We run floor grinding crews and hire depots, and our own workshops pay for every repair. Our operators now walk behind their machines in dust and slurry, so we want a remote controlled floor grinder and polisher for concrete, terrazzo and marble.

1. Supply 150 machines a year. This is a middle-priced machine: cheap, quick repairs count for more than the lowest purchase price.
2. Working path 850 mm, main motor 18.5 kW. For polishing, the tools must turn at 800 rpm or more over the floor, in either direction.
3. It takes our stock of steel-backed trapezoid diamond shoes, which have three 6 mm pins on a triangle 40 mm wide and 42 mm deep.
4. It presses on the floor with at least 400 kg for grinding. One person can take off 80 kg for polishing, without tools or loose ballast.
5. The tools stay flat where the floor's slope changes by up to 8 degrees.
6. Two driven wheels, 3 km/h or more, radio control to 80 m. It stops if the radio link is lost, and can still be used by hand without radio.
7. Site supply is 380 V three-phase through a 63 A IEC 60309 connector (3P+E). Total rated power is 20.5 kW.
8. It carries 40 litres of water. Dust leaves by our two 76 mm vacuum hoses, each of which may tug with 200 N.
9. Packed for the van, it fits 1700 mm long, 1050 mm wide and 1800 mm high. Mass is at most 850 kg without water, and a crane can lift it level.
10. Gears, bearings and electrics live with wet slurry and fine dust. The head's bearings last 7,500 hours at top speed.
11. Two people change the tools on site without lifting gear, each pulling with no more than 500 N. The handle takes that pull on each grip.
12. An operator can sit on it while it stands still (1000 N).

## Design

**What the floor asks of the motor**

An 18.5 kW servo motor gives 118 N m up to 1500 rpm (18,500 / 157 rad/s) and 177 N m at peak, and it runs to 2800 rpm. Grinding needs the torque and polishing the speed, so one fixed gear train serves both. The other hard cases are the orbit's centrifugal load at top speed, and two people tipping the machine back.

**Four plates, not one disc**

A single 850 mm disc is simple, but its middle hardly moves over the floor while its rim runs fast. Four 300 mm plates on a 550 mm circle cover 550 + 300 = 850 mm and keep crossing each other's tracks. Each plate holds three shoes by pot magnets, with 6.5 mm holes for the pins.

**One gear train for spin and orbit**

A belt on a 90 mm pulley would have to pull 177 / 0.045 = 3.9 kN, and would need tensioning inside a closed head. Gears split that force over four meshes of under 1 kN each. A 36-tooth sun drives four 47-tooth idlers and four 90-tooth spindle gears, all module 2.5. Above them, 76-tooth pinions roll in a fixed 296-tooth ring and turn the carrier the other way.

Per motor turn, a spindle makes 0.446 turns in the carrier and the carrier 0.114 turns back. At 2800 rpm the tools turn at 2800 × (0.446 − 0.114) = 930 rpm over the floor, and the carrier at 320 rpm. Sun, idlers, spindle gears and pinions are case-hardened 16MnCr5. The ring is 25 mm 42CrMo4 plate with induction-hardened teeth.

**Holding the spindles against the orbit**

At 320 rpm a spindle feels 33.5² × 0.275 = 310 m/s² outward. I estimate 8.8 kN on its lower bearing. A 6208 ball bearing there, rated near 32 kN, would last some 640 hours. The NJ208 roller bearing has the same outside size and 62 kN: (62 / 8.8)^(10/3) = 670 million turns, or 9,000 hours at 1250 rpm.

Between spindle and plate lies a 20 mm rubber disc, so that each plate finds the floor. Rubber alone would let the orbit throw the plate sideways, so a steel pilot in a bronze bush centres it and still lets it rock.

**A carrier that is also the gearbox**

Drum and lid are sand-cast A356. They need ribs, bosses and an oil-tight wall in one 816 mm piece; a steel weldment of the same thickness would weigh almost three times as much and need stress relief before boring. At 150 a year a pattern pays, and a die doesn't. The walls have 1.5 degrees of draft.

Oil stays inside behind lip seals, O-rings and sealed bearings. Ring and pinions run in grease above the lid, where a V-ring shuts out slurry. The carrier hangs from a hollow holder in two 6020 bearings, and the sun shaft passes through it. A jaw coupling rated at 325 N m joins sun and motor.

**A head that floats, and weights that swing**

A head fixed to the chassis would lift half its tools at every change of slope. Ours hangs on two pins between the chassis arms and tilts 10 degrees each way, to stops.

Loose ballast is ruled out. Instead, two stacks of steel plate swing on arms from over the head to behind the axle, and a pull pin locks each of them in any of four positions. The plates alone shift 59 kg × 0.91 m / 0.62 m = 87 kg, and the arms bring it to about 100 kg. The price is a heavy lift, of about 160 N m per side. A grip on the middle of the plates, 0.46 m from the pivot, would take 350 N. That is 36 kg, too much for one person to lift or catch, so the outer plate runs forward in a tongue, whose grip lies 0.80 m out and takes 160 / 0.80 = 200 N.

**Wheels that can be let go**

Each wheel has a 750 W brushless motor with brake and a 50:1 gearbox, giving 95 N m at 60 rpm. On 330 mm tyres that is 3.7 km/h and 2 × 95 / 0.165 = 1,150 N of push. How much of it the turning tools use up needs a test.

The wheel hub runs on its own bearings on a hollow stub, so the gearbox carries no weight. A 12 mm pull pin couples hub and shaft. With both pins drawn, the machine is pushed by its handle.

**The handle: fold, push, tip**

The column locks in five notches, from 80 degrees forward for the van to 85 degrees back, where the grips are 1.16 m up for pushing. At 500 N per grip the 25 × 4 mm S355 tube sees about 500 N × 0.5 m / 1,206 mm³ = 207 MPa. The latch bar, 52 mm from the hinge, takes 1,000 × 1.09 / 0.052 = 21 kN. On the column's 3 mm walls alone that is 250 MPa; 4 mm plates welded inside bring it down to 107 MPa.

**Water, dust, electrics and their lines**

The folded stainless tank holds 41 litres. The seat lifts out with its two pegs to uncover the filler, and a hand valve feeds a chute that drops water ahead of the tools.

Two 76 mm hoses run from the shroud to outlets under the chassis floor. There is no room for slack, so they are stretch hoses that take up the float themselves. The motor, resolver and lamp cables are clipped to the floor and cross to the head beside its pivot line.

The converter, supplies and switchgear sit in a welded room with cable glands, a gasketed rear cover and louvred IP54 filters. Motors, gearboxes, switchgear and radio set are bought.

**Making 150 a year**

Chassis, cabinet and weights are mostly laser- or plasma-cut plate, folded, welded or bolted, with no press tool but a small one that embosses the chequer on deck and hood. The shroud top is spun. Shafts and hubs are turned, and bearing seats that must line up are ground in one holding.

**Assembly and service**

Sun and spindles go into the drum first. A 6 mm pin times each spindle gear while the idlers slide on, so that all four paths share the load. Then come lid, holder and pinions, and the ring's housing sinks over them. Shroud, motor and tools follow. The chassis has its wheels, cabinet and deck by then; the finished head is pinned between its arms, and hood, weights, handle and seat close the build. Spindle seals are changed from below, and jacking threads lift the lid.

**Check against the brief**

- **Volume and cost:** the processes suit 150 a year. Neither the machine nor its common repairs are costed yet; both must be, and the repairs timed, before release.
- **Path, power, tool speed:** met, at 850 mm, 18.5 kW and 930 rpm both ways.
- **Shoes:** met, with three 6.5 mm holes per shoe on a triangle 40 mm wide and 42 mm deep.
- **Floor pressure:** estimated at 455 kg, less about 100 kg with the weights back; to be tested, as is the lift for one person, at 200 N a side.
- **Slope change:** met along the line of travel once the head is past the crease, with 10 degrees at the pivots. Where the crease lies under the head, or is crossed at an angle, the plates have only the 2 degrees that their pilots allow. That is a miss, since a crease under the head's middle asks 8 / 2 = 4 degrees of them, and one nearer its edge asks more. Before release the plates must rock further and also spring up and down by 275 mm × tan 4° = 19 mm, since the carrier holds all four spindles in one plane, and the head needs a second, lengthwise pivot for slanting creases. How they grind there, and where a plate lies astride the crease, is to be tested.
- **Drive and radio:** 3.7 km/h at the motors' rated speed, to be tested under grinding drag. The handset is rated for 100 m. Loss of radio drops the main contactor and the wheel drives. Without radio, the panel's mode switch bridges the receiver's stop relays and the machine is pushed by hand; the force for that is to be tested.
- **Supply:** met, 20.5 kW drawing 41 A through a 63 A inlet.
- **Water and dust:** 41 litres, met. The outlets take the hoses and their tug: 200 N × 0.13 m / 144 mm³ = about 180 MPa in the 3 mm floor above each lug, under S235's 235 MPa. Hose life is to be tested.
- **Size:** met, at 1526 mm long, under 1630 mm high with the handle forward, and 930 mm wide (941 mm with the clutch pins drawn). The weights must be forward too: swung back, their tongues make it 465 + 1326 = about 1790 mm long, too much for the van.
- **Mass and lifting:** met as drawn, at 750 kg, with four eyes on both sides of the centre of mass. What must still be added may weigh 850 − 750 = 100 kg in all, and has to leave that centre between the eyes; both are to be checked.
- **Slurry and dust:** to be tested. The spindles' lower bearings, which carry most of the orbit's load, would last 9,000 hours on an estimated load. If the freer plates weigh more or hang lower, it may rise to 8.8 × (9,000 / 7,500)^0.3 = 9.3 kN at most. That is only 6% above an estimate, so the 7,500 hours aren't shown yet: the load must be worked out from the final masses and tooth forces, and so must the lives of the head's other bearings.
- **Tool change:** not met as drawn, to be tested, and the weakest point. Tipping takes about 360 kg × 9.81 × 0.62 m = 2,200 N m. Two people at 500 N on a 2.2 m lever give just that, with no margin and with the grips 2.15 m up. The front eyes take a hoist where there is one. Before release the machine needs tipping gear of its own, which also holds it on both sides of its balance and lets it down slowly.
- **Handle load:** met. The S355 column is weakest beside the lever's notch, with 700 N m / 2,900 mm³ = about 240 MPa, and yields at 355 MPa.
- **Seat:** met; the 3 mm S235 tray sees about 120 MPa, of the 235 MPa it can bear, under 1000 N spread over it by the plywood board.

The model that follows has no tipping gear, second pivot or freer plates yet. All three hold up its release.

design.py (build123d, millimetres) builds the pieces and their assembly, and ends with product, the parts list, where each made piece names the folder of its shop programs. Its other words: bodies: what moves as one, the first standing still; joins: how the copies of a body hold; joints: a tree, each at 0 in the pose drawn; stops: copies that meet at the end of a range; loops: pins that close a linkage; couples: gears, screws, belts and cables; rolls: how it runs on the floor; springs: their two ends; cables: drawn only; order: each copy with the way it comes from, and how far; show: about six seconds of the product at work; along: threaded on before the wire is fixed; planet: wheels on a carrier; carries: the load of its use; yearly: how many are made in a year; spec: the ratings, loads, sizes and flows of such a product; drives: what moves each axis; tools: tool points with their payload. Part 1 of 6:

FILE: design.py
"""Remote controlled planetary floor grinder and polisher: 850 mm path, 18.5 kW, two driven wheels."""

import math
from functools import cache

from build123d import *


# The head's axis is x = y = 0, and the machine travels toward -y.
LOW = (Align.CENTER, Align.CENTER, Align.MIN)
HIGH = (Align.CENTER, Align.CENTER, Align.MAX)
UP, DOWN, FRONT, REAR, LEFT, RIGHT = (0, 0, 1), (0, 0, -1), (0, -1, 0), (0, 1, 0), (-1, 0, 0), (1, 0, 0)
SIDES = (-1, 1)
PITCH = {3: 0.5, 4: 0.7, 5: 0.8, 6: 1, 8: 1.25, 10: 1.5, 12: 1.75, 16: 2}
CLEAR = {3: 3.4, 4: 4.5, 5: 5.5, 6: 6.6, 8: 9, 10: 11, 12: 13.5, 16: 17.5}
SLIP, PRESS, BUSH_PRESS = 0.04, 0.04, 0.06  # taken off a shaft that slides in; added to one that is pressed in, and to a bush
ON_SHAFT, IN_BORE, IN_ALLOY = 0.01, 0.02, 0.03  # interference of a bearing on its shaft (k5), in steel (N7) and in aluminium, which grows when warm (P7)
ON_AXLE = 0.01  # play of an idler's inner rings on their axle (g6); only the outer rings, which turn under the load, are tight
SLIDING, END_FLOAT, LEAD_IN = 0.02, 0.3, 1  # play of an outer ring that slides into its seat (H7), a spindle's play lengthwise, and the chamfer of a seat
EDGE_BREAK = 0.3  # brushed off the cut edges of the large sheets that a hand meets
DOWEL_FLOAT = 1  # of two dowels, the second lies in a slot that points at the first and leaves it this much each way
B6206, B6208, B6010, B6020 = (30, 62, 16), (40, 80, 18), (50, 80, 16), (100, 150, 24)  # bore, outside, width
NJ208, NJ_RACE, NJ_RIB, NJ_RIB_W = (40, 80, 18), 49.5, 54, 3.5  # the lower spindle bearing: C = 62 kN, 9000 hours under the 8.8 kN of the top speed
KEYS = {25: (8, 7, 4, 3.3), 35: (10, 8, 5, 3.3), 42: (12, 8, 5, 3.3)}  # DIN 6885 by shaft: width, height, depth in shaft and in hub
WASHER_D, WASHER_T, LOCK_WASHER_T, END_THREAD = 50, 6, 2.2, 22  # end washers, their lock washers, and the M10 threads behind them

# Gear train: sun, idlers, spindle gears, and pinions that roll in the fixed ring
MODULE, BACKLASH = 2.5, 0.15
SUN_TEETH, IDLER_TEETH, GEAR_TEETH, PINION_TEETH, RING_TEETH = 36, 47, 90, 76, 296
SPINDLES = 4
IDLER_R = MODULE * (SUN_TEETH + IDLER_TEETH) / 2
SPINDLE_R = IDLER_R + MODULE * (IDLER_TEETH + GEAR_TEETH) / 2
SPINDLE_PHASE = 180 / GEAR_TEETH
RING_PHASE = SPINDLE_PHASE * PINION_TEETH / RING_TEETH
SPINDLE_RATIO = 1 / (GEAR_TEETH / SUN_TEETH - PINION_TEETH / RING_TEETH)  # turns in the carrier for one of the motor
CARRIER_RATIO = -SPINDLE_RATIO * PINION_TEETH / RING_TEETH
IDLER_RATIO = -SPINDLE_RATIO * GEAR_TEETH / IDLER_TEETH
GEAR_W, IDLER_W, PINION_W, RING_W = 30, 36, 24, 25
GEAR_BORE, HUB_BORE, GEAR_HOLES, PINION_HOLES = 42, 35, (5, 66, 50), (5, 58, 40)  # lightening holes: count, radius, diameter
TOOTH_LEAD = 2.5  # the pinions' teeth are chamfered, to enter the ring
TIMING_R, TIMING_D = 47, 6  # a pin through each spindle gear into the drum times it while the idlers go in; every gear has a tooth on its keyway's line

# Tool plates and their couplings
SHOE_H, SEGMENT_H, SEGMENT_D, SEGMENT_R = 20, 12, 24, (104, 138)
PLATE_D, PLATE_T, PLATE_EYE = 300, 12, 54
PILOT_D, PILOT_LAND, PILOT_NECK, PILOT_L, PILOT_SPIGOT, PILOT_SEAT, PILOT_PLAY = 48, 8, 44, 30, 3, 12, 0.2  # it centres the plate, and lets it rock 2 degrees
MAGNET_R, MAGNET_D, MAGNET_T, MAGNET_POCKET = 112, 32, 6, 32.4
SHOE_PINS, SHOE_PIN_HOLE = ((138, 0), (96, -20), (96, 20)), 6.5
FLEX_D, FLEX_T, FLEX_EYE, FLEX_R, FLEX_ACCESS, FLEX_SQUEEZE = 170, 20, 56, 60, 40, 2
SLEEVE_D, SLEEVE_L, SLEEVE_RIM, SLEEVE_RIM_T = 20, FLEX_T - FLEX_SQUEEZE, 30, 5
FLANGE_T, FLANGE_BOSS, SEAL_SEAT = 12, 62, 50
FLEX_Z = SHOE_H + PLATE_T
FLANGE_Z = FLEX_Z + FLEX_T

# Carrier: a cast drum and its lid
# It holds 4 litres of gear oil, ISO VG 220. As it spins the oil stands 20 deep at its wall, where the spindle gears dip and throw it on idlers and sun.
DRUM_Z, DRUM_R, DRUM_H, DRUM_FLOOR, DRUM_WALL, DRUM_BOSS = 114, 408, 84, 10, 13, 30
LID_H, LID_T, DRAFT, ROOT, RIB = 24, 12, 1.5, 3, 11
SPINDLE_BOSS, IDLER_BOSS, CENTRE_BOSS, LID_BOSS, LUG_R, LUG_D = 108, 48, 112, 180, 397, 48
RIM_SCREWS, RIM_SCREW_R, RIM_COUNTERBORE, RIM_DOWELS, RIM_DOWEL, DOWEL_DEPTH, RIM_JACKS = 8, 387, (18, 11), (45, 225), 10, 16, (135, 315)
CORD_R, CAP_CORD_R, CORD_GROOVE = 401.5, 34.5, (4, 2.3)  # O-rings 800 x 3 and 66 x 3
SHAFT_WAY, SEAL_WAY, SEAL_BORE, SEAL_ROOM, AXLE_SPIGOT, AXLE_DEPTH, BEARING_WAY = 56, 64, 72, 9, 24, 12, 70
CAP_D, CAP_RIM, CAP_H, CAP_R = 76, 110, 16, 46
OIL_PLUG_R, OIL_PLUG_ANGLE = (220, 378), 37  # filler and level, and drain: they are turned lowest, with the machine on its heels
BREATHER_R, BREATHER_ANGLE = 110, 22.5
RING_NIPPLE_AT = (325, 0)  # grease for pinions and ring
BOSS_Z = DRUM_Z + DRUM_BOSS
LID_Z = DRUM_Z + DRUM_H
LID_TOP = LID_Z + LID_H
GEAR_Z = BOSS_Z + 10
IDLER_Z = GEAR_Z - (IDLER_W - GEAR_W) / 2
PINION_Z, PINION_H, PINION_RECESS = LID_Z + B6208[2], 39, 14
SPINDLE_Z = FLANGE_Z + PILOT_SPIGOT + 1
SPINDLE_KEYS = ((HUB_BORE, 50, 85), (GEAR_BORE, 25, GEAR_Z + 14.5), (HUB_BORE, 20, PINION_Z + 12.5))  # shaft, length, middle
COUPLING_Z, COUPLING_D, COUPLING_HUB, COUPLING_GAP, COUPLING_EYE, SPIDER_T, JAWS, JAW_ANGLE = 284, 80, 45, 24, 44, 18, 4, 28  # jaw coupling, size 38
SET_SCREW_D, SET_SCREW_L = 8, 12  # the motor's hub slides on its 42 h6 shaft, and a set screw on the key holds it
SUN_Z, SUN_TOP = BOSS_Z - B6206[2], COUPLING_Z + COUPLING_HUB
MOTOR_SHAFT_Z = SUN_TOP + COUPLING_GAP
SUN_KEY, MOTOR_KEY = ((GEAR_BORE, 40, z + COUPLING_HUB / 2) for z in (COUPLING_Z, MOTOR_SHAFT_Z))
HOLDER_SPIGOT, HOLDER_DEPTH, HOLDER_RIM, HOLDER_RIM_T, HOLDER_SCREWS, HOLDER_SCREW_R, HOLDER_BORE = 110, 8, 170, 14, 8, 72, 72
HOLDER_Z, HOLDER_RELIEF = LID_TOP - HOLDER_DEPTH, 99.4

# Fixed housing
HOUSING_Z, HOUSING_R, HOUSING_T = 258, 416, 12
RING_R, RING_SCREWS, RING_SCREW_R, RING_DOWELS, RING_DOWEL = 395, 12, 385, (5, 185), 8
GUARD_R, GUARD_T, GUARD_H = 413, 2, 52
V_RING_FACE = 10  # a V-ring of type L asks for a face that reaches this far beyond its seat
BAND_R, BAND_GAP = DRUM_R - V_RING_FACE, 2.5  # inside the guard, a second band carries a V-ring, whose lip runs on the lid and closes the ring gear's room
V_RING_W, V_RING_H, V_RING_BITE = 6, 6, 0.6
HUB_D, HUB_SPIGOT, HUB_SCREWS, HUB_SCREW_R, HUB_TOP, UPPER_BEARING_Z = 200, 160, 8, 90, 415, 344
NUT_Z, NUT_H = UPPER_BEARING_Z + B6020[2], 18  # lock nut KM20, M100 x 2
MOTOR_PLATE, MOTOR_PLATE_T, MOTOR_REGISTER, MOTOR_RECESS, MOTOR_COUNTERBORE = 270, 25, 250.1, 6, (18, 11)
POSTS, POST_D = [(s * 215, y) for s in SIDES for y in (-120, 0, 120)], 36
HOUSING_TOP = HOUSING_Z + HOUSING_T

# Main motor: a 264 square flange with a 250 spigot and four M16 on a 300 circle
MOTOR_Z, MOTOR_TOP, MOTOR_FLANGE, MOTOR_FLANGE_T, MOTOR_SPIGOT, MOTOR_BOLT_R = HUB_TOP + MOTOR_PLATE_T, 962, 264, 20, 250, 150
MOTOR_BODY, COWL, COWL_T, COWL_Z, BOX_W, BOX_Y, BOX_Z = 232, 244, 2, 815, 176, -205, (606, 797)
COWL_LID, COWL_LID_H, COWL_PANEL, COWL_HIP, BOX_LID, SEAM = 252, 16, 204, 10, 12, 1.5  # the cowl's hipped lid, and the terminal box's

# Shroud and skirt
SHROUD_R, SHROUD_T, SHROUD_TOP, SHROUD_FLAT, SHROUD_EDGE, SHROUD_SEAM, SHROUD_LOW, SHROUD_EYE, SHROUD_BEND = 460, 3, 338, 346, 280, 262, 60, 210, 6
SKIRT_T, SKIRT_LOW, SKIRT_TOP, SKIRT_SCREW_Z, SKIRT_SCREWS = 5, 3, 150, 100, 8
WATER_AT, DEFLECTOR, DEFLECTOR_W = (0, -150), ((-115, 321), (-432, 276)), 44  # the inlet under the hood, and the floor of the chute to the front
PORT_D, PORT_WALL, PORT_L, PORT_Z, PORT_ANGLES = 76.1, 2, 70, 205, (79, 101)  # for 76 mm dust hose
G_HALF, G_PITCH, SOCKET_D, SOCKET_SPIGOT, SOCKET_HOLE, SOCKET_L = 20.955, 1.814, 32, 27.6, 28, 18  # G1/2 water sockets

# Head brackets, hood and lamp
PIVOT_Z, FLOAT = 490, 10
FLOAT_STOP, FLOAT_HOLE = (90, -20), 10.5  # radius and angle from the pivot
BRACKET_X, BRACKET_T, BRACKET_FOOT, BRACKET_BEND = 280, 8, 180, 12
BRACKET = [(-150, 338), (-150, 410), (-235, 480), (-235, 612), (-140, 612), (30, 540), (115, 480), (150, 410), (150, 338)]
HOOD_T, HOOD_LOW, HOOD_TOP, HOOD_FRONT, HOOD_NOSE, HOOD_CORNER, HOOD_CREASE, HOOD_TAIL, HOOD_END = 3, 417, 620, -334, 192, -276, -130, (48, 544), -45
HOOD_X = BRACKET_X + HOOD_T
HOOD_OPENING, HOOD_NOTCH, HOOD_SCREWS = (138, -138), (98, -217), ((-200, 596), (-200, 512))
LAMP_W, LAMP_H, LAMP_Z, LAMP_STUD, LENS_W, LENS_H = 240, 50, 518, 135, 190, 36

# Chequer on hood and deck: embossed bars, since the shop stocks no chequer plate
TREAD_L, TREAD_W, TREAD_H, TREAD_PITCH, TREAD_EDGE = 18, 3, 1, 24, 15

# Wheels
AXLE_Y, TYRE_D, TYRE_W, TYRE_X, RIM_D = 620, 330, 100, 360, 200
AXLE_Z = TYRE_D / 2

# Chassis
# For a change of tools it is tipped back, with the handle raised and the weights in their third hole, until it lies on its tyres and the side plates' heels.
# That is 20 degrees past its balance, where 1100 N m hold it (700 with the weights forward) against the 250 N m of pulling a shoe off.
# Tipping takes 2200 N m: two men with 500 N on a grip each, or a hoist on the front eyes.
TIP, HATCH_TILT = 65, 11  # degrees: tipped back, and the overhang of the cabinet's rear wall
INNER, SIDE_T, ARM_T, SHEET = 278, 8, 12, 3
OUTER = INNER + SIDE_T
ARM_OUT = OUTER + ARM_T
FLOOR_Z, FRONT_Y, BACK_Y, REAR_Y, DECK_Z, SEAT_Z, SHELF_Z, SHELF_T = 444, 296, 703, 1037, 540, 1037, 1060, 8
CABINET = [(FRONT_Y - 2, 455), (FRONT_Y - 2, DECK_Z + 4), (428, 955), (434, 1005), (492, 1005)]
TIP_RUN, HATCH_RUN = math.tan(math.radians(90 - TIP)), math.tan(math.radians(HATCH_TILT))
TIP_Y = AXLE_Y + AXLE_Z * (1 / math.sin(math.radians(TIP)) - TIP_RUN)  # where the floor of the tipped machine cuts z = 0
TOE_Z, HEEL_Z = 215, (REAR_Y - SHELF_Z * HATCH_RUN - TIP_Y) / (TIP_RUN - HATCH_RUN)
HEEL = [(TIP_Y + z * TIP_RUN, z) for z in (HEEL_Z, TOE_Z)]
SIDE = [(FRONT_Y, 405), (FRONT_Y, DECK_Z + 4), (431, 955), (437, 1005), (437, SEAT_Z), (816, SEAT_Z), (816, 1090), (884, 1205), (950, 1130), (REAR_Y, SHELF_Z), *HEEL, (715, 55), (560, 55), (500, 130), (500, 330), (420, 405)]
SIDE_POINTS, POINT_R = (0, 4, 9), 2  # the corners that would be sharp to the hand, and their round
SIDE_WINDOW = [(376, 636), (688, 636), (688, 930), (472, 930)]
ARM = [(-52, 405), (-52, 608), (48, 608), (75, 540), (365, 540), (420, 630), (570, 630), (625, 570), (625, 405)]
FRONT_EYE, REAR_EYE = (0, 583, 24), (880, 1142, 30)  # y, z and hole: a sling of four legs takes it on both sides of its centre of mass
EAR_BOLT = (452, 558)  # it ties the arm's ear, which takes the lock pin's load, to the side plate
TUBES, TUBE_D, TUBE_WALL = ((695, 90), (806, 245)), 40, 2.5  # axle beam and tread bar
OUTLET_X, OUTLET_Y, OUTLET_Z, OUTLET_LUG_W, OUTLET_LUG_T = 120, 772, 315, 96, 6
ROOF = [(BACK_Y, FLOOR_Z), (BACK_Y, 1028), (816, 1028), (917, 1129)]
STRIP_L, STRIP_SCREWS, STRIP_SCREW_AT = 122, (-248, -82, 82, 248), 36
DECK_FRONT, DECK_NOTCH, DECK_SCREWS, DECK_SCREW_Y, LEDGE_T = 62, (140, 150), (160, 205, 250), 85, 6
CABINET_SCREWS, CABINET_SCREW_Z, BAR_Y, BAR_W, BAR_T, PEG_X, PEG_D = (-190, 0, 190), 500, 468, 44, 12, 130, 12
HATCH_EDGE, HATCH_TOP, HATCH_LOW, COVER_T = 256, 75, 593, 2  # the rear opening: its half width, and its edges, measured down the wall from the shelf
SILL = (SHELF_Z - FLOOR_Z + SHEET) / math.cos(math.radians(HATCH_TILT))
GASKET_W, GASKET_T, COVER_ROWS, COVER_SIDE_X = 28, 2, (48, 610), 268  # the gasket is 3 thick, and drawn as squeezed
SHELF_SCREWS, SILL_SCREWS = ([(x, v) for x in (-240, -80, 80, 240)] for v in COVER_ROWS)
SIDE_SCREW_V = (190, 330, 470)
COVER_SCREWS = SHELF_SCREWS + SILL_SCREWS + [(s * COVER_SIDE_X, v) for s in SIDES for v in SIDE_SCREW_V]
GROMMET_HOLE, WAY_X, WAY_Z, MOTOR_WAY_Y, HOSE_X = 40, 130, 490, 868, -245
FLOOR_DRAINS, FLOOR_DRAIN_D = [(s * 30, BACK_Y - 15) for s in SIDES], 12  # water that is spilt round the tank runs out here
FRONT_WAYS = [(x, WAY_Z) for x in (-WAY_X, WAY_X, HOSE_X)]
WALL_GLANDS, WHEEL_GLAND = {"Motor cable": (-WAY_X, 32), "Resolver cable": (112, 16), "Lamp cable": (140, 16)}, 20  # x and thread, in the bulkhead; the thread in the floor
CLIPS = {"Motor cable": (-WAY_X, 20, 1), "Resolver cable": (WAY_X - 7, 10, -1), "Lamp cable": (WAY_X + 8, 6, 1)}  # x, the cable's diameter, and the side of the screw
P_CLIPS = {20: (15.5, 7.96, 299), 10: (13, 5.34, 285), 6: (11.5, 4, 275)}  # by cable: axis to screw, straight rubber, and its arc
CLIP_Y, CLIP_W, CLIP_T, CLIP_LINER, CLIP_BEND, CLIP_HOLE, CLIP_FOOT = 500, 12, 0.8, 1.5, 1.5, 5.3, 1.8
CLIP_SCREW_AT = [(x + s * P_CLIPS[d][0], CLIP_Y) for x, d, s in CLIPS.values()]
SEAT_FRONT, SEAT_BACK, SEAT_LIP, PAD_W, PAD_BOARD, PAD_H, PAD_SKIN, PAD_ROUND, PAD_CORNER = 430, 812, 33, 556, 10, 40, 1, 12, 24
PAD_L, PAD_Y, PAD_SCREWS = SEAT_BACK - SEAT_FRONT - 6, (SEAT_FRONT + SEAT_BACK) / 2 + 2, [(x, y) for x in (-225, 225) for y in (-110, 60)]
HANDSET_X, HANDSET_UP = 212, 309

# Water tank for 40 litres
TANK, TANK_X, TANK_T, TANK_FOOT, TANK_BOLTS = [(448, 975), (338, 640), (685, 640)], 215, 2, 34, (370, 590)
FILLER_Y, FILLER_H, DRAIN = 600, 30, (412, 664)
TANK_SCREW_AT = [(s * (TANK_X + TANK_FOOT - 12), y) for s in SIDES for y in TANK_BOLTS]

# Pivots and swinging weights
BUSH_BORE, BUSH_D, BUSH_RIM, BUSH_RIM_T, BUSH_PLAY, PIVOT_SPIGOT = 30, 38, 50, 5, 0.15, 24
SWING, SWING_BACK, SWING_HALF, SWING_X, END_PLAY = (500, 505), 155, 45, 320, 0.8
LOCK_R, LOCK_ANGLES, LOCK_HOLE, STOP_R, STOP_D, STOP_L = 100, (0, 90, 135, SWING_BACK), 13, 250, 40, 55
SWING_ARM = [(550, 460), (-10, 460), (-10, 590), (140, 650), (185, 650), (215, 550), (550, 550)]
WEIGHT = [(-88, 430), (160, 430), (200, 470), (200, 640), (165, 660), (-78, 674), (-112, 636)]
GRIP_TONGUE = [(-104, 560), (-390, 560), (-390, 510), (-98, 510)]  # the outer plate's lever: 800 from the pivot, 200 N lift a side
WEIGHT_T, WEIGHT_BOLTS, GRIP_AT, GRIP_SPAN = (25, 15, 12), ((140, 500), (130, 610), (20, 560)), (-300, 535), 140

# Wheel drives
STUB_RIM, STUB_RIM_T, STUB_SPIGOT, STUB_BORE, STUB_SCREW_R = 130, 12, 60, 34, 51
WHEEL_BEARINGS, WHEEL_FACE, WHEEL_DISC_T, WHEEL_PILOT, WHEEL_HUB_END, WHEEL_BOLTS, WHEEL_BOLT_R = (311, 357), 372, 5, 136, 382, 5, 81
CLUTCH_X, CLUTCH_D, CLUTCH_T, CLUTCH_R, CLUTCH_HOLES = WHEEL_HUB_END + 1, 134, 33, 53, 5
GEARBOX, GEARBOX_W, SHAFT_D, SHAFT_SEAT, WHEEL_MOTOR_L, WHEEL_MOTOR_TILT = 140, 112, 25, 75, 320, 45
SHAFT_X = INNER - SHAFT_SEAT
SHAFT_KEYS = ((SHAFT_D, 50, 35), (SHAFT_D, 28, CLUTCH_X + 16 - SHAFT_X))

# Handle: z runs up the column from the hinge, y to its rear
HINGE, LEAN, NOTCHES = (955, 1232), 25, (-80, -5, 25, 55, 85)  # degrees back from upright
CHEEK_X, CHEEK_T, CHEEK_R, HINGE_PIN = 75, 10, 62, 20
COLUMN_X, COLUMN_FRONT, COLUMN_BACK, COLUMN_L, BARREL_D = 73, -25, 28, 620, 50
LATCH_D, LATCH_Z, LATCH_LIFT, ROD_D, GUIDES, GUIDE_T, GUIDE_SCREW_X = 14, 52, 19, 8, (170, 340), 10, 45
LATCH_SLOT, LATCH_PLATE, LATCH_PLATE_T = LATCH_D + 0.5, (36, 56), 4  # the bar's slot in the column, and the plates that double the walls there
SPRING_D, SPRING_WIRE, SPRING_Z = 14, 1.4, LATCH_Z + LATCH_D / 2 + 6.8  # it stands on the rod's nut
LEVER_Z, LEVER_X, LEVER_Y, LEVER_T, LEVER_HALF, LEVER_BELLY, LEVER_TIP, LEVER_POST, FINGERS = 408, 52, 9, 6, 13, -20, -222, 12, (-205, -183, -161, -139)
LEVER_SWING = math.degrees(math.atan(LATCH_LIFT / LEVER_X))
LEVER_END = LEVER_Y + LEVER_T + END_PLAY
BAR_Z, BAR_D, BAR_WALL, BAR_BEND = 590, 25, 4, 50
SADDLE_T, SADDLE_DEPTH, BAR_LUG_T, BAR_LUG_DEPTH, SADDLE_SPAN = 12, 18.5, 10, 20, 42
SADDLE_X = COLUMN_X - SHEET - SADDLE_T / 2
HANDLEBAR = [(168, 0, 0), (350, 0, 610), (336, 160, 680), (250, 170, 500), (56, 170, 500)]  # right half
FOAM_D, FOAM_UP = 35, 115
HOOK_Z, HOOK_L, HOOK_W, HOOK_T, HOOK_GAP = 535, 60, 16, 2, 6  # a tongue on the column's side, behind which the handset's lanyard is caught
PANEL_Y, PANEL_T, PANEL_Z, PANEL_CUT, PANEL_TAB, PANEL_SCREW_X, PANEL_SCREW = -85, 2, (52, 490), (24, 30), 22, 31, 13
CONTROL_X, CONTROL_Z, KEYPAD_Z, KEYPAD, KEYPAD_CUT = 37, (110, 318, 378, 438), 224, (68, 112), (62, 106)
TERMINALS_Z, TERMINAL_SCREW_X = {"signals": 240, "stop circuit": 152}, 40
CONDUIT_D, CONDUIT_HOLE, CONDUIT_Z, CONDUIT_Y, CONDUIT_FOOT = 21, 25.5, 182, -55, (-250, 945)

# Electrics on the bulkhead, as (x, z, width, height, depth)
CONVERTER = (-160, 800, 210, 340, 190)
TRACTION_SUPPLY = (-5, 690, 84, 290, 130)
WHEEL_DRIVERS = ((100, 620, 96, 140, 45), (215, 620, 96, 140, 45))
RECEIVER = (228, 795, 76, 110, 40)
BOARD, BOARD_HOLES, BOARD_RISE = (108, 790, 130, 90, 1.6), [(u, v) for u in (-60, 60) for v in (-40, 40)], 9
PLUGS = {"supply": (48, 33), "lamp": (-22, -33), "fan": (-44, -33), "converter": (44, -33), "left driver": (22, -33), "right driver": (0, -33), "receiver": (-44, 33), "panel": (-12, 33), "stop relay": (26, 33)}  # keyed sockets on the board
RAIL_X, RAIL_Z, RAIL_L = 114, 945, 316
BREAKER, CONTACTOR, TRACTION_BREAKER, BRANCH_BREAKER = (243, 54, 82, 70), (187, 55, 110, 112), (131, 54, 82, 70), (85, 36, 82, 70)  # (x, width, height, depth) on the rail
CONTROL_SUPPLY, SAFETY_RELAY, BUS_ISOLATOR = (33, 62, 124, 112), (-12, 24, 100, 112), (-32, 12, 90, 70)
INLET_AT, INLET_HOLE, INLET_SCREWS, ISOLATOR_AT, AERIAL_AT = (148, 966), 44, 80, (-155, 960), (245, 950)
EARTH_Z, EARTH_X, COVER_EARTH = 490, {"inlet": 240, "converter": -240, "cover": -200, "traction": -72, "control": 45}, (0, 540)  # a stud for each earth wire, welded on a pad that is masked from the powder
FAN_X, FAN_V, VENT_V, FILTER, FILTER_T, FILTER_FOOT, MAT_T, LOUVRES = 160, 515, 150, 124, 12, 3, 4, 11
FILTERS = [(s * FAN_X, v) for v in (FAN_V, VENT_V) for s in SIDES]  # the fans blow in below, and the air leaves above

# Sizes of catalogue parts

# emergency stop button 22 mm, 40 mm head, twist release, 2 NC
ESTOP_D = 22  # threaded body in the hole
ESTOP_COLLAR = 29.5  # collar diameter
ESTOP_COLLAR_H = 11  # collar height
ESTOP_HEAD = 40  # mushroom head diameter
ESTOP_HEAD_H = 19  # head height
ESTOP_RISE = 39  # head's top above the panel
ESTOP_TRAVEL = 5  # travel to the latch
ESTOP_PANEL = 2  # panel thickness that it is drawn for
ESTOP_MAX_PANEL = 5  # thickest panel
ESTOP_NUT = 29  # fixing ring diameter
ESTOP_NUT_H = 6  # fixing ring height
ESTOP_DEEP = 47  # depth behind the panel's front
ESTOP_BLOCK_W = 10  # width of one contact block
ESTOP_BLOCK_L = 38  # length of the contact blocks
ESTOP_BLOCKS = 2  # contact blocks side by side
ESTOP_SCREW = 5.5  # head of a terminal screw, turned from behind

# industrial push button 22 mm, momentary, flush, 1 NO + 1 NC
BUTTON_BEZEL = 29.5  # bezel diameter
BUTTON_BEZEL_H = 11  # bezel height
BUTTON_THREAD = 22  # barrel thread, major diameter
BUTTON_BUTTON = 22.5  # button diameter
BUTTON_RAISE = 0  # button's top above the bezel
BUTTON_TRAVEL = 4  # button travel
BUTTON_PANEL = 2  # panel thickness for which the nut is drawn
BUTTON_BLOCKS = [-10, 10]  # x of each contact block's middle
BUTTON_BLOCK_L = 40  # contact block length, along y
BUTTON_DEPTH = 52  # depth behind the panel's front

# panel selector switch 22 mm, 3 positions, maintained, 2 NO
SELECTOR_REACH = 14  # handle's length from the axis to its pointer end
SELECTOR_BEZEL = 30  # bezel diameter
SELECTOR_RIM = 9  # bezel height above the panel
SELECTOR_FACE = 23  # diameter of the turning part in the bezel
SELECTOR_TALL = 25  # highest point above the panel
SELECTOR_PANEL = 2  # panel thickness that the nut is drawn for
SELECTOR_BLOCKS = 2  # contact blocks: one in the middle, or two left and right of it
SELECTOR_DEPTH = 45  # depth behind the panel's front, without wires

# toggle switch 10 A, three poles, two positions, with M12 bush and nut
TOGGLE_D = 12  # bush thread, major diameter
TOGGLE_BUSH = 12  # bush length above the case
TOGGLE_L = 29  # case length, along the lever's swing
TOGGLE_W = 33  # case width
TOGGLE_H = 20  # case depth behind the panel, without terminals
TOGGLE_LEVER = 17.5  # lever length above the bush
TOGGLE_TIP = 6  # lever diameter at the tip
TOGGLE_REST = -9  # the lever's tilt
TOGGLE_TX = [-9.5, 0]  # terminals along x
TOGGLE_TY = [-10.5, 0, 10.5]  # terminals along y, one row a pole
TOGGLE_TERM_W = 6.3  # terminal width
TOGGLE_TERM_T = 0.8  # terminal thickness
TOGGLE_TERM_L = 8  # terminal length
TOGGLE_NUT = 14  # nut across flats
TOGGLE_NUT_H = 2.5  # nut height

# rotary potentiometer 16 mm, 10k linear, D shaft 20, M7
POT_D = 16.5  # body diameter
POT_DEPTH = 8.5  # body depth behind the panel
POT_BUSH = 7  # bush thread, major diameter
POT_BUSH_L = 7  # bush length from the panel's back
POT_SHAFT = 6  # shaft diameter
POT_LEN = 20  # shaft's end from the panel's back
POT_FLAT_L = 13  # length of the shaft's flat
POT_NUT = 10  # nut across flats
POT_PANEL = 2  # panel thickness for which the nut is drawn
POT_TAB_Y = 7.8  # locating tab, from the shaft's axis along x
POT_LUG = 5  # lug spacing
POT_REACH = 17.5  # lug ends from the shaft's axis

# control knob for shaft 6 mm D, 28 x 20, skirt 38, black
KNOB_D = 28  # grip diameter
KNOB_SKIRT = 38  # diameter of the skirt, or of the grip where there is none
KNOB_H = 20  # height
KNOB_SHAFT = 6  # bore
KNOB_FLAT = 4.5  # from the flat to the far side of the bore; over SHAFT where there is no flat
KNOB_DEPTH = 15.5  # how far the shaft enters, from the underside
KNOB_NUT = 24  # diameter of the hollow that covers the shaft's nut
KNOB_NUT_H = 3  # depth of that hollow
KNOB_FLUTES = 28  # flutes round the grip

# rotary shaft seal 50 x 72 x 8, type AS, nbr
SEAL_D = 50  # shaft diameter
SEAL_OD = 72  # outer diameter, of the housing's bore
SEAL_W = 8  # width
SEAL_DUST = 1  # dust lips: 0 for type A, 1 for type AS

# axial fan 120 x 120 x 38, 24 V, 185 m3/h
FAN_S = 120  # side of the square frame
FAN_T = 38  # depth of the frame
FAN_P = 105  # pitch of the four screw holes
FAN_HOLE = 4.3  # screw hole
FAN_FL = 5  # thickness of each of the two flanges
FAN_BORE = 115.6  # air duct's inner diameter
FAN_HUB = 54  # rotor hub's diameter
FAN_BLADES = 5  # blades
FAN_ARMS = 4  # struts that hold the motor
FAN_ARM = 4.5  # depth of the struts
FAN_WIRE = 1.6  # lead's outer diameter

# angle ball valve G1/2, male to female, long neck, T handle, 15 bar
VALVE_BORE = 10  # bore
VALVE_BACK = 21  # from the ball to the male thread's shoulder
VALVE_MALE = 10.5  # length of the male thread
VALVE_SIDE = 24  # from the ball to the female end, at right angles
VALVE_DEEP = 13  # depth of the female thread
VALVE_AF = 25  # both hexagons, across flats
VALVE_BALL = 16  # ball diameter
VALVE_STEM = 6  # stem diameter
VALVE_NECK = 36  # from the ball to the handle
VALVE_H = 52  # from the ball to the handle's top
VALVE_REACH = 48  # length of the T handle

# hose barb fitting G1/2, hose 13 mm, straight, brass
BARB_D = 20.955  # thread's major diameter
BARB_PITCH = 1.814  # thread pitch
BARB_L = 13  # thread length
BARB_HEX = 26  # hexagon across flats
BARB_HEX_H = 8  # hexagon height
BARB_HOSE = 13  # hose bore
BARB_BARB = 14.3  # diameter over the barbs
BARB_BARB_L = 28  # length of the tail above the hexagon
BARB_N = 5  # barbs
BARB_BORE = 10  # waterway
BARB_H = 49  # overall length

# elbow hose barb fitting R1/2, hose 13 mm, brass
ELBOW_D = 20.955  # thread's major diameter
ELBOW_PITCH = 1.814  # thread pitch
ELBOW_L = 15  # thread length
ELBOW_BODY = 22  # square body, spanner size
ELBOW_HOSE = 13  # hose bore
ELBOW_BARB = 14.3  # diameter over the barbs
ELBOW_BARB_L = 20  # length of the tail
ELBOW_N = 4  # barbs
ELBOW_BORE = 10  # waterway
ELBOW_K = 13.2  # height of the tail's axis

# grease nipple M8x1, DIN 71412 A, straight
NIPPLE_D = 8  # thread, major diameter
NIPPLE_DEEP = 5.5  # length of the thread
NIPPLE_AF = 9  # hexagon, across flats
NIPPLE_BODY = 3  # height of the hexagon
NIPPLE_ANGLE = 0  # the head's lean from the thread's axis
NIPPLE_Z = 3  # height at which the head's axis leaves the thread's
NIPPLE_OUT = 0  # along the head's axis to its foot
NIPPLE_HEAD = 6.5  # diameter of the head's bead, which the coupler grips

# index plunger M20x1.5, pin 12, travel 12, with rest position
PLUNGER_D = 20  # body's thread
PLUNGER_PITCH = 1.5  # thread pitch, fine
PLUNGER_PIN = 12  # pin diameter, hardened, -0.02 to -0.05
PLUNGER_TRAVEL = 12  # the pin stands out by, and draws back by
PLUNGER_THREAD = 33  # thread length under the hexagon
PLUNGER_AF = 22  # hexagon across flats
PLUNGER_HEX = 10  # hexagon height
PLUNGER_KNOB = 33  # knob diameter
PLUNGER_KNOBH = 32  # knob height

# shaft circlip DIN 471 30 x 1.5, groove 28.6 x 1.6
CLIP30_T = 1.5  # ring thickness
CLIP30_LUG = 5  # height of the lugs, across the ring
CLIP30_B = 3.5  # ring's width opposite the gap
CLIP30_HOLE = 2  # plier holes
CLIP30_WIDE = 4  # width of a lug, along the ring
CLIP30_GROOVE = 28.6  # groove diameter
CLIP30_GAP = 4.2  # gap between the lugs, fitted

# shaft circlip DIN 471 50 x 2, groove 47 x 2.15
CLIP50_T = 2  # ring thickness
CLIP50_LUG = 6.9  # height of the lugs, across the ring
CLIP50_B = 5.1  # ring's width opposite the gap
CLIP50_HOLE = 2.5  # plier holes
CLIP50_WIDE = 5.0  # width of a lug, along the ring
CLIP50_GROOVE = 47  # groove diameter
CLIP50_GAP = 6.3  # gap between the lugs, fitted

# terminal strip, 12 poles, 2.5 mm2, 450 V, 24 A
BLOCK_POLES = 12  # poles
BLOCK_PITCH = 8  # pitch
BLOCK_L = 95  # length
BLOCK_W = 16.5  # width, along the wires
BLOCK_H = 13  # height
BLOCK_HOLE = 2.7  # fixing hole between poles
BLOCK_TUBE = 4.4  # brass tube diameter
BLOCK_BORE = 2.8  # wire hole
BLOCK_SCREW = 2.5  # clamp screw thread
BLOCK_HEAD = 4.0  # clamp screw's head, slotted, held in its shaft
BLOCK_SY = 4.2  # screws from the middle, along the wires
BLOCK_MID = 1.2 + BLOCK_TUBE / 2  # height of the wires
BLOCK_TOP = BLOCK_MID + BLOCK_TUBE / 2 + 0.8  # where the fixing screws' heads sit

# hole plug 22 mm, flat head 26.5, panel 0.8 to 3.2
BLANK_HOLE = 22  # hole in the panel
BLANK_HEAD = 26.5  # head diameter
BLANK_TALL = 1.5  # head height above the panel
BLANK_CROWN = 0.3  # how much of that is domed
BLANK_DEEP = 9  # depth behind the panel's front
BLANK_PANEL_MIN = 0.8  # thinnest panel
BLANK_PANEL_MAX = 3.2  # thickest panel
BLANK_WALL = 1.23  # finger thickness
BLANK_FINGERS = 6  # fingers

# screw plug DIN908 M16x1.5, on a sealing ring 16 x 20 x 1.5
OIL_PLUG_D, OIL_PLUG_L, OIL_PLUG_COLLAR, OIL_PLUG_H, OIL_PLUG_KEY, OIL_PLUG_SOCKET, OIL_RING_T = 16, 12, 21, 3, 8, 7.5, 1.5

# breather valve M12x1.5
BREATHER_D, BREATHER_L, BREATHER_AF, BREATHER_H = 12, 10, 17, 16

# weld stud M6 x 12, ISO 13918 PT, and its serrated washer DIN 6798 A
STUD_L, STUD_FLANGE, STUD_FLANGE_T, SERRATED_T = 12, 7.5, 1, 0.7

# nylon cable glands, by thread: its length, spanner size, height, thickest cable, and the lock nut's spanner size and height
GLANDS = {16: (8, 19, 23, 10, 22, 5), 20: (9, 25, 27, 13, 26, 6), 32: (10, 36, 35, 21, 41, 7)}

# bare ring terminals for M6, by wire: palm width and thickness, length, tube outside, bore and length
TERMINALS = {10: (11, 2, 26, 6.8, 4.8, 9), 6: (10, 1.7, 23, 5.5, 3.8, 8)}


def polar(r, angle, about=(0, 0)):
    return (about[0] + r * math.cos(math.radians(angle)), about[1] + r * math.sin(math.radians(angle)))


def ring_of(r, count, start=0):
    return [polar(r, start + 360 * k / count) for k in range(count)]


def facing(point, way, x_way=None):
    """The place at a point whose z looks that way."""
    return Plane(point, x_dir=x_way, z_dir=way).location


def stepped(start, outside, inside=(), lead=0.5):
    """Half the section of a turned piece, from (diameter, up to z) steps, with a lead-in at each outer corner."""
    def wall(steps):
        return [p for (d, z), low in zip(steps, (start, *(z for _, z in steps))) for p in (Vector(d / 2, low), Vector(d / 2, z))]
    corners, points = wall(outside) + wall(inside or [(0, outside[-1][1])])[::-1], []
    for a, b, c in zip(corners[-1:] + corners, corners, corners[1:] + corners[:1]):
        size = min(lead, 0.4 * (b - a).length, 0.4 * (c - b).length)
        sharp = b.X == 0 or (b - a).cross(c - b).Z <= 0 or size < 0.2
        points += [b] if sharp else [b + (a - b).normalized() * size, b + (c - b).normalized() * size]
    return [(p.X, p.Y) for p in points]


def strip(points, t, r):
    """The section of a bent sheet that lies to the left of these points, with the inside radius r."""
    right = [Vector(p) for p in points]
    ways = [(b - a).normalized() for a, b in zip(right, right[1:])]
    pairs = list(zip(ways[:1] + ways, ways + ways[-1:]))
    left = [p + Vector(-a.Y - b.Y, a.X + b.X) * (t / (1 + a.dot(b))) for p, (a, b) in zip(right, pairs)]
    face = Face(Wire.make_polygon(right + left[::-1]))
    for p, q, (a, b) in list(zip(right, left, pairs))[1:-1]:
        for corner, radius in zip((p, q), (r + t, r) if a.cross(b).Z > 0 else (r, r + t)):
            face = face.fillet_2d(radius, [face.vertices().sort_by_distance(corner)[0]])
    return face


def cut_edges(sheet, t, windows=False):
    """The edges in which both faces of a sheet end, round its outline and, if asked, its windows."""
    cuts = [face for face in sheet.faces() if any(math.isclose(edge.length, t) for edge in face.edges()) and face.area < t * face.outer_wire().length / 2]
    rims = {edge for face in cuts for edge in face.edges()}
    return [edge for face in sheet.faces() if face not in cuts for edge in (face if windows else face.outer_wire()).edges() if edge in rims and not edge.is_closed]


def hole_rims(plate, *places):
    """Both rims of the holes at these places."""
    return [edge for edge in plate.edges().filter_by(GeomType.CIRCLE) if edge.is_closed and any(math.dist((edge.arc_center.X, edge.arc_center.Y), place) < 0.01 for place in places)]


def flank(teeth, root, tip, backlash):
    """Radius and half a tooth's angle at root, middle and tip of a 20 degree involute."""
    pitch = MODULE * teeth / 2
    involute = lambda r: math.tan(a := math.acos(min(1, pitch * math.cos(math.radians(20)) / r))) - a
    return [(r, math.degrees((math.pi * MODULE / 2 - backlash) / 2 / pitch + involute(pitch) - involute(r))) for r in (pitch - root * MODULE, pitch, pitch + tip * MODULE)]


def toothed(teeth, root=1.25, tip=1, backlash=BACKLASH, phase=0):
    """The face of a spur gear with a tooth on its x axis."""
    side, edges = flank(teeth, root, tip, backlash), []
    for k in range(teeth):
        angle = phase + 360 * k / teeth
        rise, fall = [polar(r, angle - half) for r, half in side], [polar(r, angle + half) for r, half in side[::-1]]
        edges += [Edge.make_three_point_arc(*rise), Edge.make_line(rise[2], fall[0]), Edge.make_three_point_arc(*fall), Edge.make_line(fall[2], polar(side[0][0], angle + 360 / teeth - side[0][1]))]
    return Face(Wire(edges))


def bore(d, depth):
    """A flat hole down from each location."""
    Cylinder(d / 2, depth, align=HIGH, mode=Mode.SUBTRACT)


def seat(d, depth):
    """A flat hole with a lead-in, down from each location."""
    bore(d, depth)
    Cone(d / 2, d / 2 + LEAD_IN, LEAD_IN, align=HIGH, mode=Mode.SUBTRACT)


def dowel_hole():
    bore(RIM_DOWEL, DOWEL_DEPTH)
    bore(RIM_DOWEL - 0.2, DOWEL_DEPTH + 0.5)


def dowel_slot(d, r, angle, z):
    """The outline of a radial slot for a dowel."""
    with BuildSketch(Plane.XY.offset(z)) as slot:
        with PolarLocations(r, 1, angle):
            SlotCenterToCenter(2 * DOWEL_FLOAT, d + SLIP)
    return slot.sketch


def tapped(d, depth):
    """A blind thread down from each location, over its core hole."""
    bore(d, depth)
    bore(round((d - PITCH[d]) * 20) / 20, depth + 3 * PITCH[d])


def hub_keyway(d, height):
    width, _, _, depth = KEYS[d]
    Box(d / 2 + depth, width, 2 * height, align=(Align.MIN, Align.CENTER, Align.CENTER), mode=Mode.SUBTRACT)


def key_seat(d, z):
    """The floor of a keyway in a shaft along z."""
    return Plane((d / 2 - KEYS[d][2], 0, z), x_dir=UP, z_dir=RIGHT)


def shaft_keyway(d, length, z):
    with BuildSketch(key_seat(d, z)) as slot:
        SlotOverall(length, KEYS[d][0])
    return slot.sketch


# The spindles, with their tool plates


def make_tool_plate():
    with BuildPart() as plate:
        with BuildSketch():
            Circle(PLATE_D / 2)
            Circle(PLATE_EYE / 2, mode=Mode.SUBTRACT)
            with PolarLocations(FLEX_R, 3):
                Circle(10 / 2, mode=Mode.SUBTRACT)
            with PolarLocations(FLEX_R, 3, 60):
                Circle(FLEX_ACCESS / 2, mode=Mode.SUBTRACT)
            with PolarLocations(0, 3, 60):
                Polygon((92, -6), (136, -9), (136, 9), (92, 6), align=None, mode=Mode.SUBTRACT)  # for wedge-fit pads
            with PolarLocations(0, 3), Locations(*SHOE_PINS):
                Circle(SHOE_PIN_HOLE / 2, mode=Mode.SUBTRACT)
        extrude(amount=PLATE_T)
        with PolarLocations(MAGNET_R, 3):
            Cylinder(MAGNET_POCKET / 2, MAGNET_T, align=LOW, mode=Mode.SUBTRACT)
            Hole(5 / 2)
    return plate.part


def make_pilot_bush():
    with BuildPart() as bush:
        with BuildSketch(Plane.XZ):
            Polygon(*stepped(0, [(PLATE_EYE + BUSH_PRESS, PLATE_T)], [(PILOT_D + PILOT_PLAY, PLATE_T)]), align=None)
        revolve(axis=Axis.Z)
    return bush.part


def make_tool_pilot():
    """It clamps the flange on the spindle, and bears the 2.3 kN with which the orbit throws the plate outward."""
    with BuildPart() as pilot:
        with BuildSketch(Plane.XZ):
            Polygon(*stepped(-PILOT_SPIGOT, [(HUB_BORE - SLIP, 0), (PILOT_NECK, PILOT_L - PILOT_LAND), (PILOT_D, PILOT_L)], [(CLEAR[10], PILOT_L)], 1), align=None)
        revolve(axis=Axis.Z)
        with Locations((0, 0, PILOT_L)):
            bore(RIM_COUNTERBORE[0], PILOT_L - PILOT_SEAT)
    return pilot.part


def make_flexible_disc():
    with BuildPart() as disc:
        with BuildSketch():
            Circle(FLEX_D / 2)
            Circle(FLEX_EYE / 2, mode=Mode.SUBTRACT)
            with PolarLocations(FLEX_R, 6):
                Circle(SLEEVE_D / 2, mode=Mode.SUBTRACT)
        extrude(amount=FLEX_T)
    return disc.part


def make_sleeve():
    """It is shorter than the disc is thick, so that its rim squeezes the rubber."""
    with BuildPart() as sleeve:
        with BuildSketch(Plane.XZ):
            Polygon(*stepped(-SLEEVE_L, [(SLEEVE_D, 0), (SLEEVE_RIM, SLEEVE_RIM_T)], [(10.5, SLEEVE_RIM_T)]), align=None)
        revolve(axis=Axis.Z)
    return sleeve.part


def make_spindle_flange():
    top = BOSS_Z - NJ208[2] - FLANGE_Z
    with BuildPart() as flange:
        with BuildSketch(Plane.XZ):  # the shaft seal runs on the top step, and the boss flings the grit off it
            Polygon(*stepped(0, [(FLEX_D - 2, FLANGE_T), (FLANGE_BOSS, DRUM_Z - FLANGE_Z - 1), (SEAL_SEAT, top)], [(HUB_BORE, top)], 1), align=None)
        revolve(axis=Axis.Z)
        hub_keyway(HUB_BORE, top)
        with PolarLocations(FLEX_R, 3):
            Hole(FLEX_ACCESS / 2)
        with PolarLocations(FLEX_R, 3, 60):
            Hole(10 / 2)
    return flange.part


def make_spindle():
    steps = [(HUB_BORE - SLIP, BOSS_Z - NJ208[2] + 1), (NJ208[0] + ON_SHAFT, BOSS_Z), (50, GEAR_Z), (GEAR_BORE - SLIP, GEAR_Z + GEAR_W - 1), (B6208[0] + ON_SHAFT, PINION_Z - 1), (HUB_BORE - SLIP, PINION_Z + PINION_H - PINION_RECESS - 1)]
    with BuildPart() as spindle:
        with BuildSketch(Plane.XZ):
            Polygon(*stepped(0, [(d, z - SPINDLE_Z) for d, z in steps]), align=None)
        revolve(axis=Axis.Z)
        for d, length, z in SPINDLE_KEYS:
            extrude(shaft_keyway(d, length, z - SPINDLE_Z), 8, mode=Mode.SUBTRACT)
        with Locations(facing((0, 0, 0), DOWN), (0, 0, steps[-1][1] - SPINDLE_Z)):
            tapped(10, END_THREAD)
    return spindle.part


def make_end_washer():
    with BuildPart() as washer:
        with BuildSketch():
            Circle(WASHER_D / 2)
            Circle(CLEAR[10] / 2, mode=Mode.SUBTRACT)
        extrude(amount=WASHER_T)
    return washer.part


def gear_blank(teeth, width, hole=0):
    """The turned rim of a gear, before hobbing."""
    return stepped(0, [(MODULE * (teeth + 2), width)], [(hole, width)] if hole else ())


def make_spindle_gear(cut=True):
    with BuildPart() as gear:
        with BuildSketch(Plane.XZ):
            Polygon(*gear_blank(GEAR_TEETH, GEAR_W, GEAR_BORE), align=None)
        revolve(axis=Axis.Z)
        if cut:
            extrude(toothed(GEAR_TEETH, tip=1.05), GEAR_W, mode=Mode.INTERSECT)
            hub_keyway(GEAR_BORE, GEAR_W)
            with PolarLocations(GEAR_HOLES[1], GEAR_HOLES[0], 180 / GEAR_HOLES[0]):
                Hole(GEAR_HOLES[2] / 2)
            with Locations(polar(TIMING_R, -SPINDLE_PHASE)):
                Hole(TIMING_D / 2)
    return gear.part


def make_gear_spacer():
    height = LID_Z - GEAR_Z - GEAR_W
    with BuildPart() as spacer:
        with BuildSketch(Plane.XZ):
            Polygon(*stepped(0, [(50, height)], [(B6208[0] + 0.1, height)]), align=None)
        revolve(axis=Axis.Z)
    return spacer.part


def make_pinion(cut=True):
    with BuildPart() as pinion:
        with BuildSketch(Plane.XZ):
            Polygon(*stepped(0, [(50, PINION_H - PINION_W), (MODULE * (PINION_TEETH + 2), PINION_H)], [(HUB_BORE, PINION_H - PINION_RECESS), (WASHER_D + 4, PINION_H)]), align=None)
            with Locations((MODULE * (PINION_TEETH + 2) / 2, PINION_H)):
                RegularPolygon(TOOTH_LEAD, 4, mode=Mode.SUBTRACT)
        revolve(axis=Axis.Z)
        if cut:
            extrude(toothed(PINION_TEETH, tip=1.05), PINION_H, mode=Mode.INTERSECT)
            hub_keyway(HUB_BORE, PINION_H)
            with PolarLocations(PINION_HOLES[1], PINION_HOLES[0], 180 / PINION_HOLES[0]):
                Hole(PINION_HOLES[2] / 2)
    return pinion.part


# The carrier, with sun and idlers


def make_idler(cut=True):
    with BuildPart() as idler:
        with BuildSketch(Plane.XZ):
            Polygon(*stepped(0, [(MODULE * (IDLER_TEETH + 2), IDLER_W)], [(B6206[1] - IN_BORE, B6206[2]), (B6206[1] - 6, IDLER_W - B6206[2]), (B6206[1] - IN_BORE, IDLER_W)]), align=None)
        revolve(axis=Axis.Z)
        if cut:
            extrude(toothed(IDLER_TEETH, tip=1.05), IDLER_W, mode=Mode.INTERSECT)
    return idler.part


def make_idler_axle():
    top, end = IDLER_Z + IDLER_W - BOSS_Z, LID_Z - BOSS_Z
    with BuildPart() as axle:
        with BuildSketch(Plane.XZ):  # the groove takes a circlip DIN 471 30 x 1.5
            Polygon(*stepped(1 - AXLE_DEPTH, [(AXLE_SPIGOT + PRESS, 0), (37, IDLER_Z - BOSS_Z), (B6206[0] - ON_AXLE, end - 0.5), (AXLE_SPIGOT - SLIP, end + AXLE_DEPTH - 1)]), align=None)
            with Locations((28.6 / 2, top)):
                Rectangle(2, 1.6, align=(Align.MIN, Align.MIN), mode=Mode.SUBTRACT)
        revolve(axis=Axis.Z)
    return axle.part


def make_sun_shaft(cut=True):
    steps = [(B6206[0] + ON_SHAFT, BOSS_Z), (37, IDLER_Z), (MODULE * (SUN_TEETH + 2), IDLER_Z + IDLER_W), (57, HOLDER_Z), (B6010[0] + ON_SHAFT, HOLDER_Z + B6010[2] + 2), (48, COUPLING_Z), (GEAR_BORE + ON_SHAFT, SUN_TOP)]
    with BuildPart() as sun:
        with BuildSketch(Plane.XZ):
            Polygon(*stepped(0, [(d, z - SUN_Z) for d, z in steps]), align=None)
        revolve(axis=Axis.Z)
        if cut:
            extrude(Pos(0, 0, IDLER_Z - SUN_Z) * (Face(Wire.make_circle(MODULE * SUN_TEETH)) - toothed(SUN_TEETH, tip=1.05)), IDLER_W, mode=Mode.SUBTRACT)
            extrude(shaft_keyway(*SUN_KEY[:2], SUN_KEY[2] - SUN_Z), 8, mode=Mode.SUBTRACT)
    return sun.part


RIM_SCREW_AT = ring_of(RIM_SCREW_R, RIM_SCREWS, 180 / RIM_SCREWS)
RIM_DOWEL_AT = [polar(RIM_SCREW_R, a) for a in RIM_DOWELS]
RIM_JACK_AT = [polar(RIM_SCREW_R, a) for a in RIM_JACKS]
RIM_LUG_AT = RIM_SCREW_AT + RIM_DOWEL_AT + RIM_JACK_AT
OIL_PLUG_AT = [polar(r, OIL_PLUG_ANGLE) for r in OIL_PLUG_R]

def rooted(half, floor, top):
    """Half the section of a boss or rib, with its draft and a fillet to the floor."""
    lean = math.tan(math.radians(DRAFT))
    neck = (half - (floor + ROOT) * lean, floor + ROOT)
    toe = (neck[0] + ROOT - 0.5, floor - 0.1)
    return Face(Wire([*Wire.make_polygon([neck, (half - top * lean, top), (0, top), (0, toe[1]), toe], close=False).edges(), Edge.make_three_point_arc(toe, (neck[0] + 0.3 * ROOT - 0.1, floor + 0.3 * ROOT), neck)]))


def carrier_casting(floor, rim, boss, centre, stock=0):
    """A ribbed dish, open upward, with bosses for spindles, idlers and rim screws; stock is what its faces have on them as cast."""
    lean = math.tan(math.radians(DRAFT))
    outside = [(0, -stock), (DRUM_R + stock * lean, -stock), (DRUM_R - (rim + stock) * lean, rim + stock)]
    lugs = [(x * LUG_R / RIM_SCREW_R, y * LUG_R / RIM_SCREW_R) for x, y in RIM_LUG_AT]
    bosses = ((ring_of(SPINDLE_R, SPINDLES), SPINDLE_BOSS, boss), (ring_of(IDLER_R, SPINDLES), IDLER_BOSS, boss), ([(0, 0)], centre, boss), (lugs, LUG_D, rim))
    with BuildPart() as dish:
        with BuildSketch(Plane.XZ) as section:
            Polygon(*outside, (DRUM_R - DRUM_WALL + (rim + stock) * lean, rim + stock), corner := (DRUM_R - DRUM_WALL + floor * lean, floor), (0, floor), align=None)
            fillet(section.vertices().sort_by_distance(corner)[0], ROOT)
        revolve(axis=Axis.Z)
        with BuildSketch(*[Plane.YZ.rotated((0, 0, 180 * k / SPINDLES)).offset(centre / 2 - 5) for k in range(2 * SPINDLES)]):
            add(rooted(RIB / 2, floor, boss - 5))
            mirror(about=Plane.YZ)
        extrude(amount=DRUM_R - DRUM_WALL / 2 - centre / 2 + 5)
        add([Pos(place) * Solid.revolve(Plane.XZ * rooted(d / 2, floor, high + stock), 360, Axis.Z) for places, d, high in bosses for place in places])
        with BuildSketch(Plane.XZ):
            Polygon(*outside, (0, rim + stock), align=None)
        revolve(axis=Axis.Z, mode=Mode.INTERSECT)
    return dish.part


def make_carrier_drum():
    with BuildPart() as drum:
        add(carrier_casting(DRUM_FLOOR, DRUM_H, DRUM_BOSS, CENTRE_BOSS))
        with Locations((0, 0, DRUM_BOSS)):
            seat(B6206[1] + SLIDING, B6206[2])
            Hole(SHAFT_WAY / 2)
            with PolarLocations(SPINDLE_R, SPINDLES):
                seat(NJ208[1] - IN_ALLOY, NJ208[2] + END_FLOAT)
                Hole(SEAL_WAY / 2)
            with PolarLocations(SPINDLE_R + TIMING_R, SPINDLES):
                bore(TIMING_D, 10)
            with PolarLocations(IDLER_R, SPINDLES):
                seat(AXLE_SPIGOT, AXLE_DEPTH)
        with Locations((0, 0, DRUM_H)):
            with Locations(*RIM_SCREW_AT):
                tapped(10, 25)
            with Locations(*RIM_DOWEL_AT):
                dowel_hole()
        for z, r, depth in ((DRUM_H, CORD_R, -CORD_GROOVE[1]), (0, CAP_CORD_R, CORD_GROOVE[1])):
            with BuildSketch(Plane.XY.offset(z)):
                Circle(r + CORD_GROOVE[0] / 2)
                Circle(r - CORD_GROOVE[0] / 2, mode=Mode.SUBTRACT)
            extrude(amount=depth, mode=Mode.SUBTRACT)
        with Locations(*[facing((x, y, 0), DOWN) for x, y in ring_of(SPINDLE_R, SPINDLES)]):  # the seals are changed from below
            seat(SEAL_BORE, SEAL_ROOM)
        with Locations(*[facing((x, y, 0), DOWN) for x, y in ring_of(CAP_R, 3)]):
            tapped(6, 14)
        with Locations(*OIL_PLUG_AT):
            Hole(OIL_PLUG_D / 2)  # M16 x 1.5
    return drum.part


def make_carrier_lid():
    """Drawn as it is cast, open side up. It slides over bearings and axles, and two jacking threads lift it off its dowels."""
    with BuildPart() as lid:
        add(carrier_casting(LID_T, LID_H, LID_H, LID_BOSS))
        Hole(HOLDER_SPIGOT / 2)
        with Locations((0, 0, LID_H)):
            with PolarLocations(SPINDLE_R, SPINDLES):
                seat(B6208[1] + SLIDING, B6208[2])
                Hole(BEARING_WAY / 2)
            with PolarLocations(IDLER_R, SPINDLES):
                seat(AXLE_SPIGOT, AXLE_DEPTH)
            with Locations(RIM_DOWEL_AT[0]):
                dowel_hole()
        extrude(dowel_slot(RIM_DOWEL, RIM_SCREW_R, RIM_DOWELS[1], LID_H), -DOWEL_DEPTH - 0.5, mode=Mode.SUBTRACT)
        for places, d in ((RIM_SCREW_AT, CLEAR[10]), (RIM_JACK_AT, 10)):
            with Locations(*[facing((x, y, 0), DOWN) for x, y in places]):  # the heads pass under the ring gear
                bore(*RIM_COUNTERBORE)
                Hole(d / 2)
        with PolarLocations(HOLDER_SCREW_R, HOLDER_SCREWS, 180 / HOLDER_SCREWS):
            Hole(10 / 2)
        with Locations(polar(BREATHER_R, BREATHER_ANGLE)):
            Hole(BREATHER_D / 2)  # M12 x 1.5
    return lid.part


def make_centre_cap():
    with BuildPart() as cap:
        with BuildSketch(Plane.XZ):
            Polygon(*stepped(-CAP_H, [(CAP_D, -5), (CAP_RIM - 2, 0), (SHAFT_WAY - 0.2, 4)], [(0, 4 - CAP_H), (46, 4)], 1), align=None)
        revolve(axis=Axis.Z)
        with PolarLocations(CAP_R, 3):
            Hole(CLEAR[6] / 2)
    return cap.part


def make_holder():
    top = NUT_Z + NUT_H + 3
    outside = [(HOLDER_SPIGOT - SLIP, LID_TOP), (HOLDER_RIM - 2, LID_TOP + HOLDER_RIM_T), (112, HOUSING_Z), (B6020[0] + ON_SHAFT, NUT_Z), (B6020[0], top)]  # M100 x 2 at the top
    with BuildPart() as holder:
        with BuildSketch(Plane.XZ):
            Polygon(*stepped(0, [(d, z - HOLDER_Z) for d, z in outside], [(B6010[1] + SLIDING, B6010[2]), (HOLDER_BORE, COUPLING_Z - 4 - HOLDER_Z), (COUPLING_D + 4, top - HOLDER_Z)], 1), align=None)
            with Locations((HOLDER_RELIEF / 2, HOUSING_Z + B6020[2] + 1 - HOLDER_Z)):
                Rectangle(3, UPPER_BEARING_Z - HOUSING_Z - B6020[2] - 2, align=(Align.MIN, Align.MIN), mode=Mode.SUBTRACT)  # relief between the seats
            with Locations((96.8 / 2, NUT_Z - 2 - HOLDER_Z)):
                Rectangle(3, 4.5, align=(Align.MIN, Align.MIN), mode=Mode.SUBTRACT)  # thread relief
        revolve(axis=Axis.Z)
        with PolarLocations(HOLDER_SCREW_R, HOLDER_SCREWS, 180 / HOLDER_SCREWS):
            Hole(CLEAR[10] / 2)
    return holder.part


# The fixed housing

RING_DOWEL_AT = [polar(RING_SCREW_R, a) for a in RING_DOWELS]


def make_ring_gear():
    with BuildPart() as ring:
        with BuildSketch():
            Circle(RING_R)
            add(toothed(RING_TEETH, 1, 1.25, -BACKLASH, RING_PHASE), mode=Mode.SUBTRACT)
            with PolarLocations(RING_SCREW_R, RING_SCREWS):
                Circle(8 / 2, mode=Mode.SUBTRACT)
            with Locations(*RING_DOWEL_AT):
                Circle(RING_DOWEL / 2, mode=Mode.SUBTRACT)
        extrude(amount=RING_W)
    return ring.part


def make_housing_plate(slotted=True):
    with BuildPart() as plate:
        with BuildSketch():
            Circle(HOUSING_R)
            Circle(HUB_SPIGOT / 2, mode=Mode.SUBTRACT)
            for places, d in ((ring_of(HUB_SCREW_R, HUB_SCREWS), CLEAR[10]), (ring_of(RING_SCREW_R, RING_SCREWS), CLEAR[8]), (RING_DOWEL_AT[:1], RING_DOWEL), (POSTS, 12), ([RING_NIPPLE_AT], NIPPLE_D)):
                with Locations(*places):
                    Circle(d / 2, mode=Mode.SUBTRACT)
        extrude(amount=HOUSING_T)
        if slotted:
            extrude(dowel_slot(RING_DOWEL, RING_SCREW_R, RING_DOWELS[1], 0), HOUSING_T, mode=Mode.SUBTRACT)
    return plate.part


def half_band(outer, t, low, top):
    """Half a rolled band, on the +y side."""
    with BuildPart() as band:
        with BuildSketch(Plane.XZ), Locations((outer, low)):
            Rectangle(t, top - low, align=(Align.MAX, Align.MIN))
        revolve(axis=Axis.Z, revolution_arc=180)
    return band.part


def make_ring_guard():
    with BuildPart() as guard:
        add(half_band(GUARD_R, GUARD_T, -GUARD_H, 0))
    return guard.part


def make_seal_band():
    with BuildPart() as band:
        add(half_band(BAND_R, GUARD_T, LID_TOP + BAND_GAP - HOUSING_Z, 0))
    return band.part
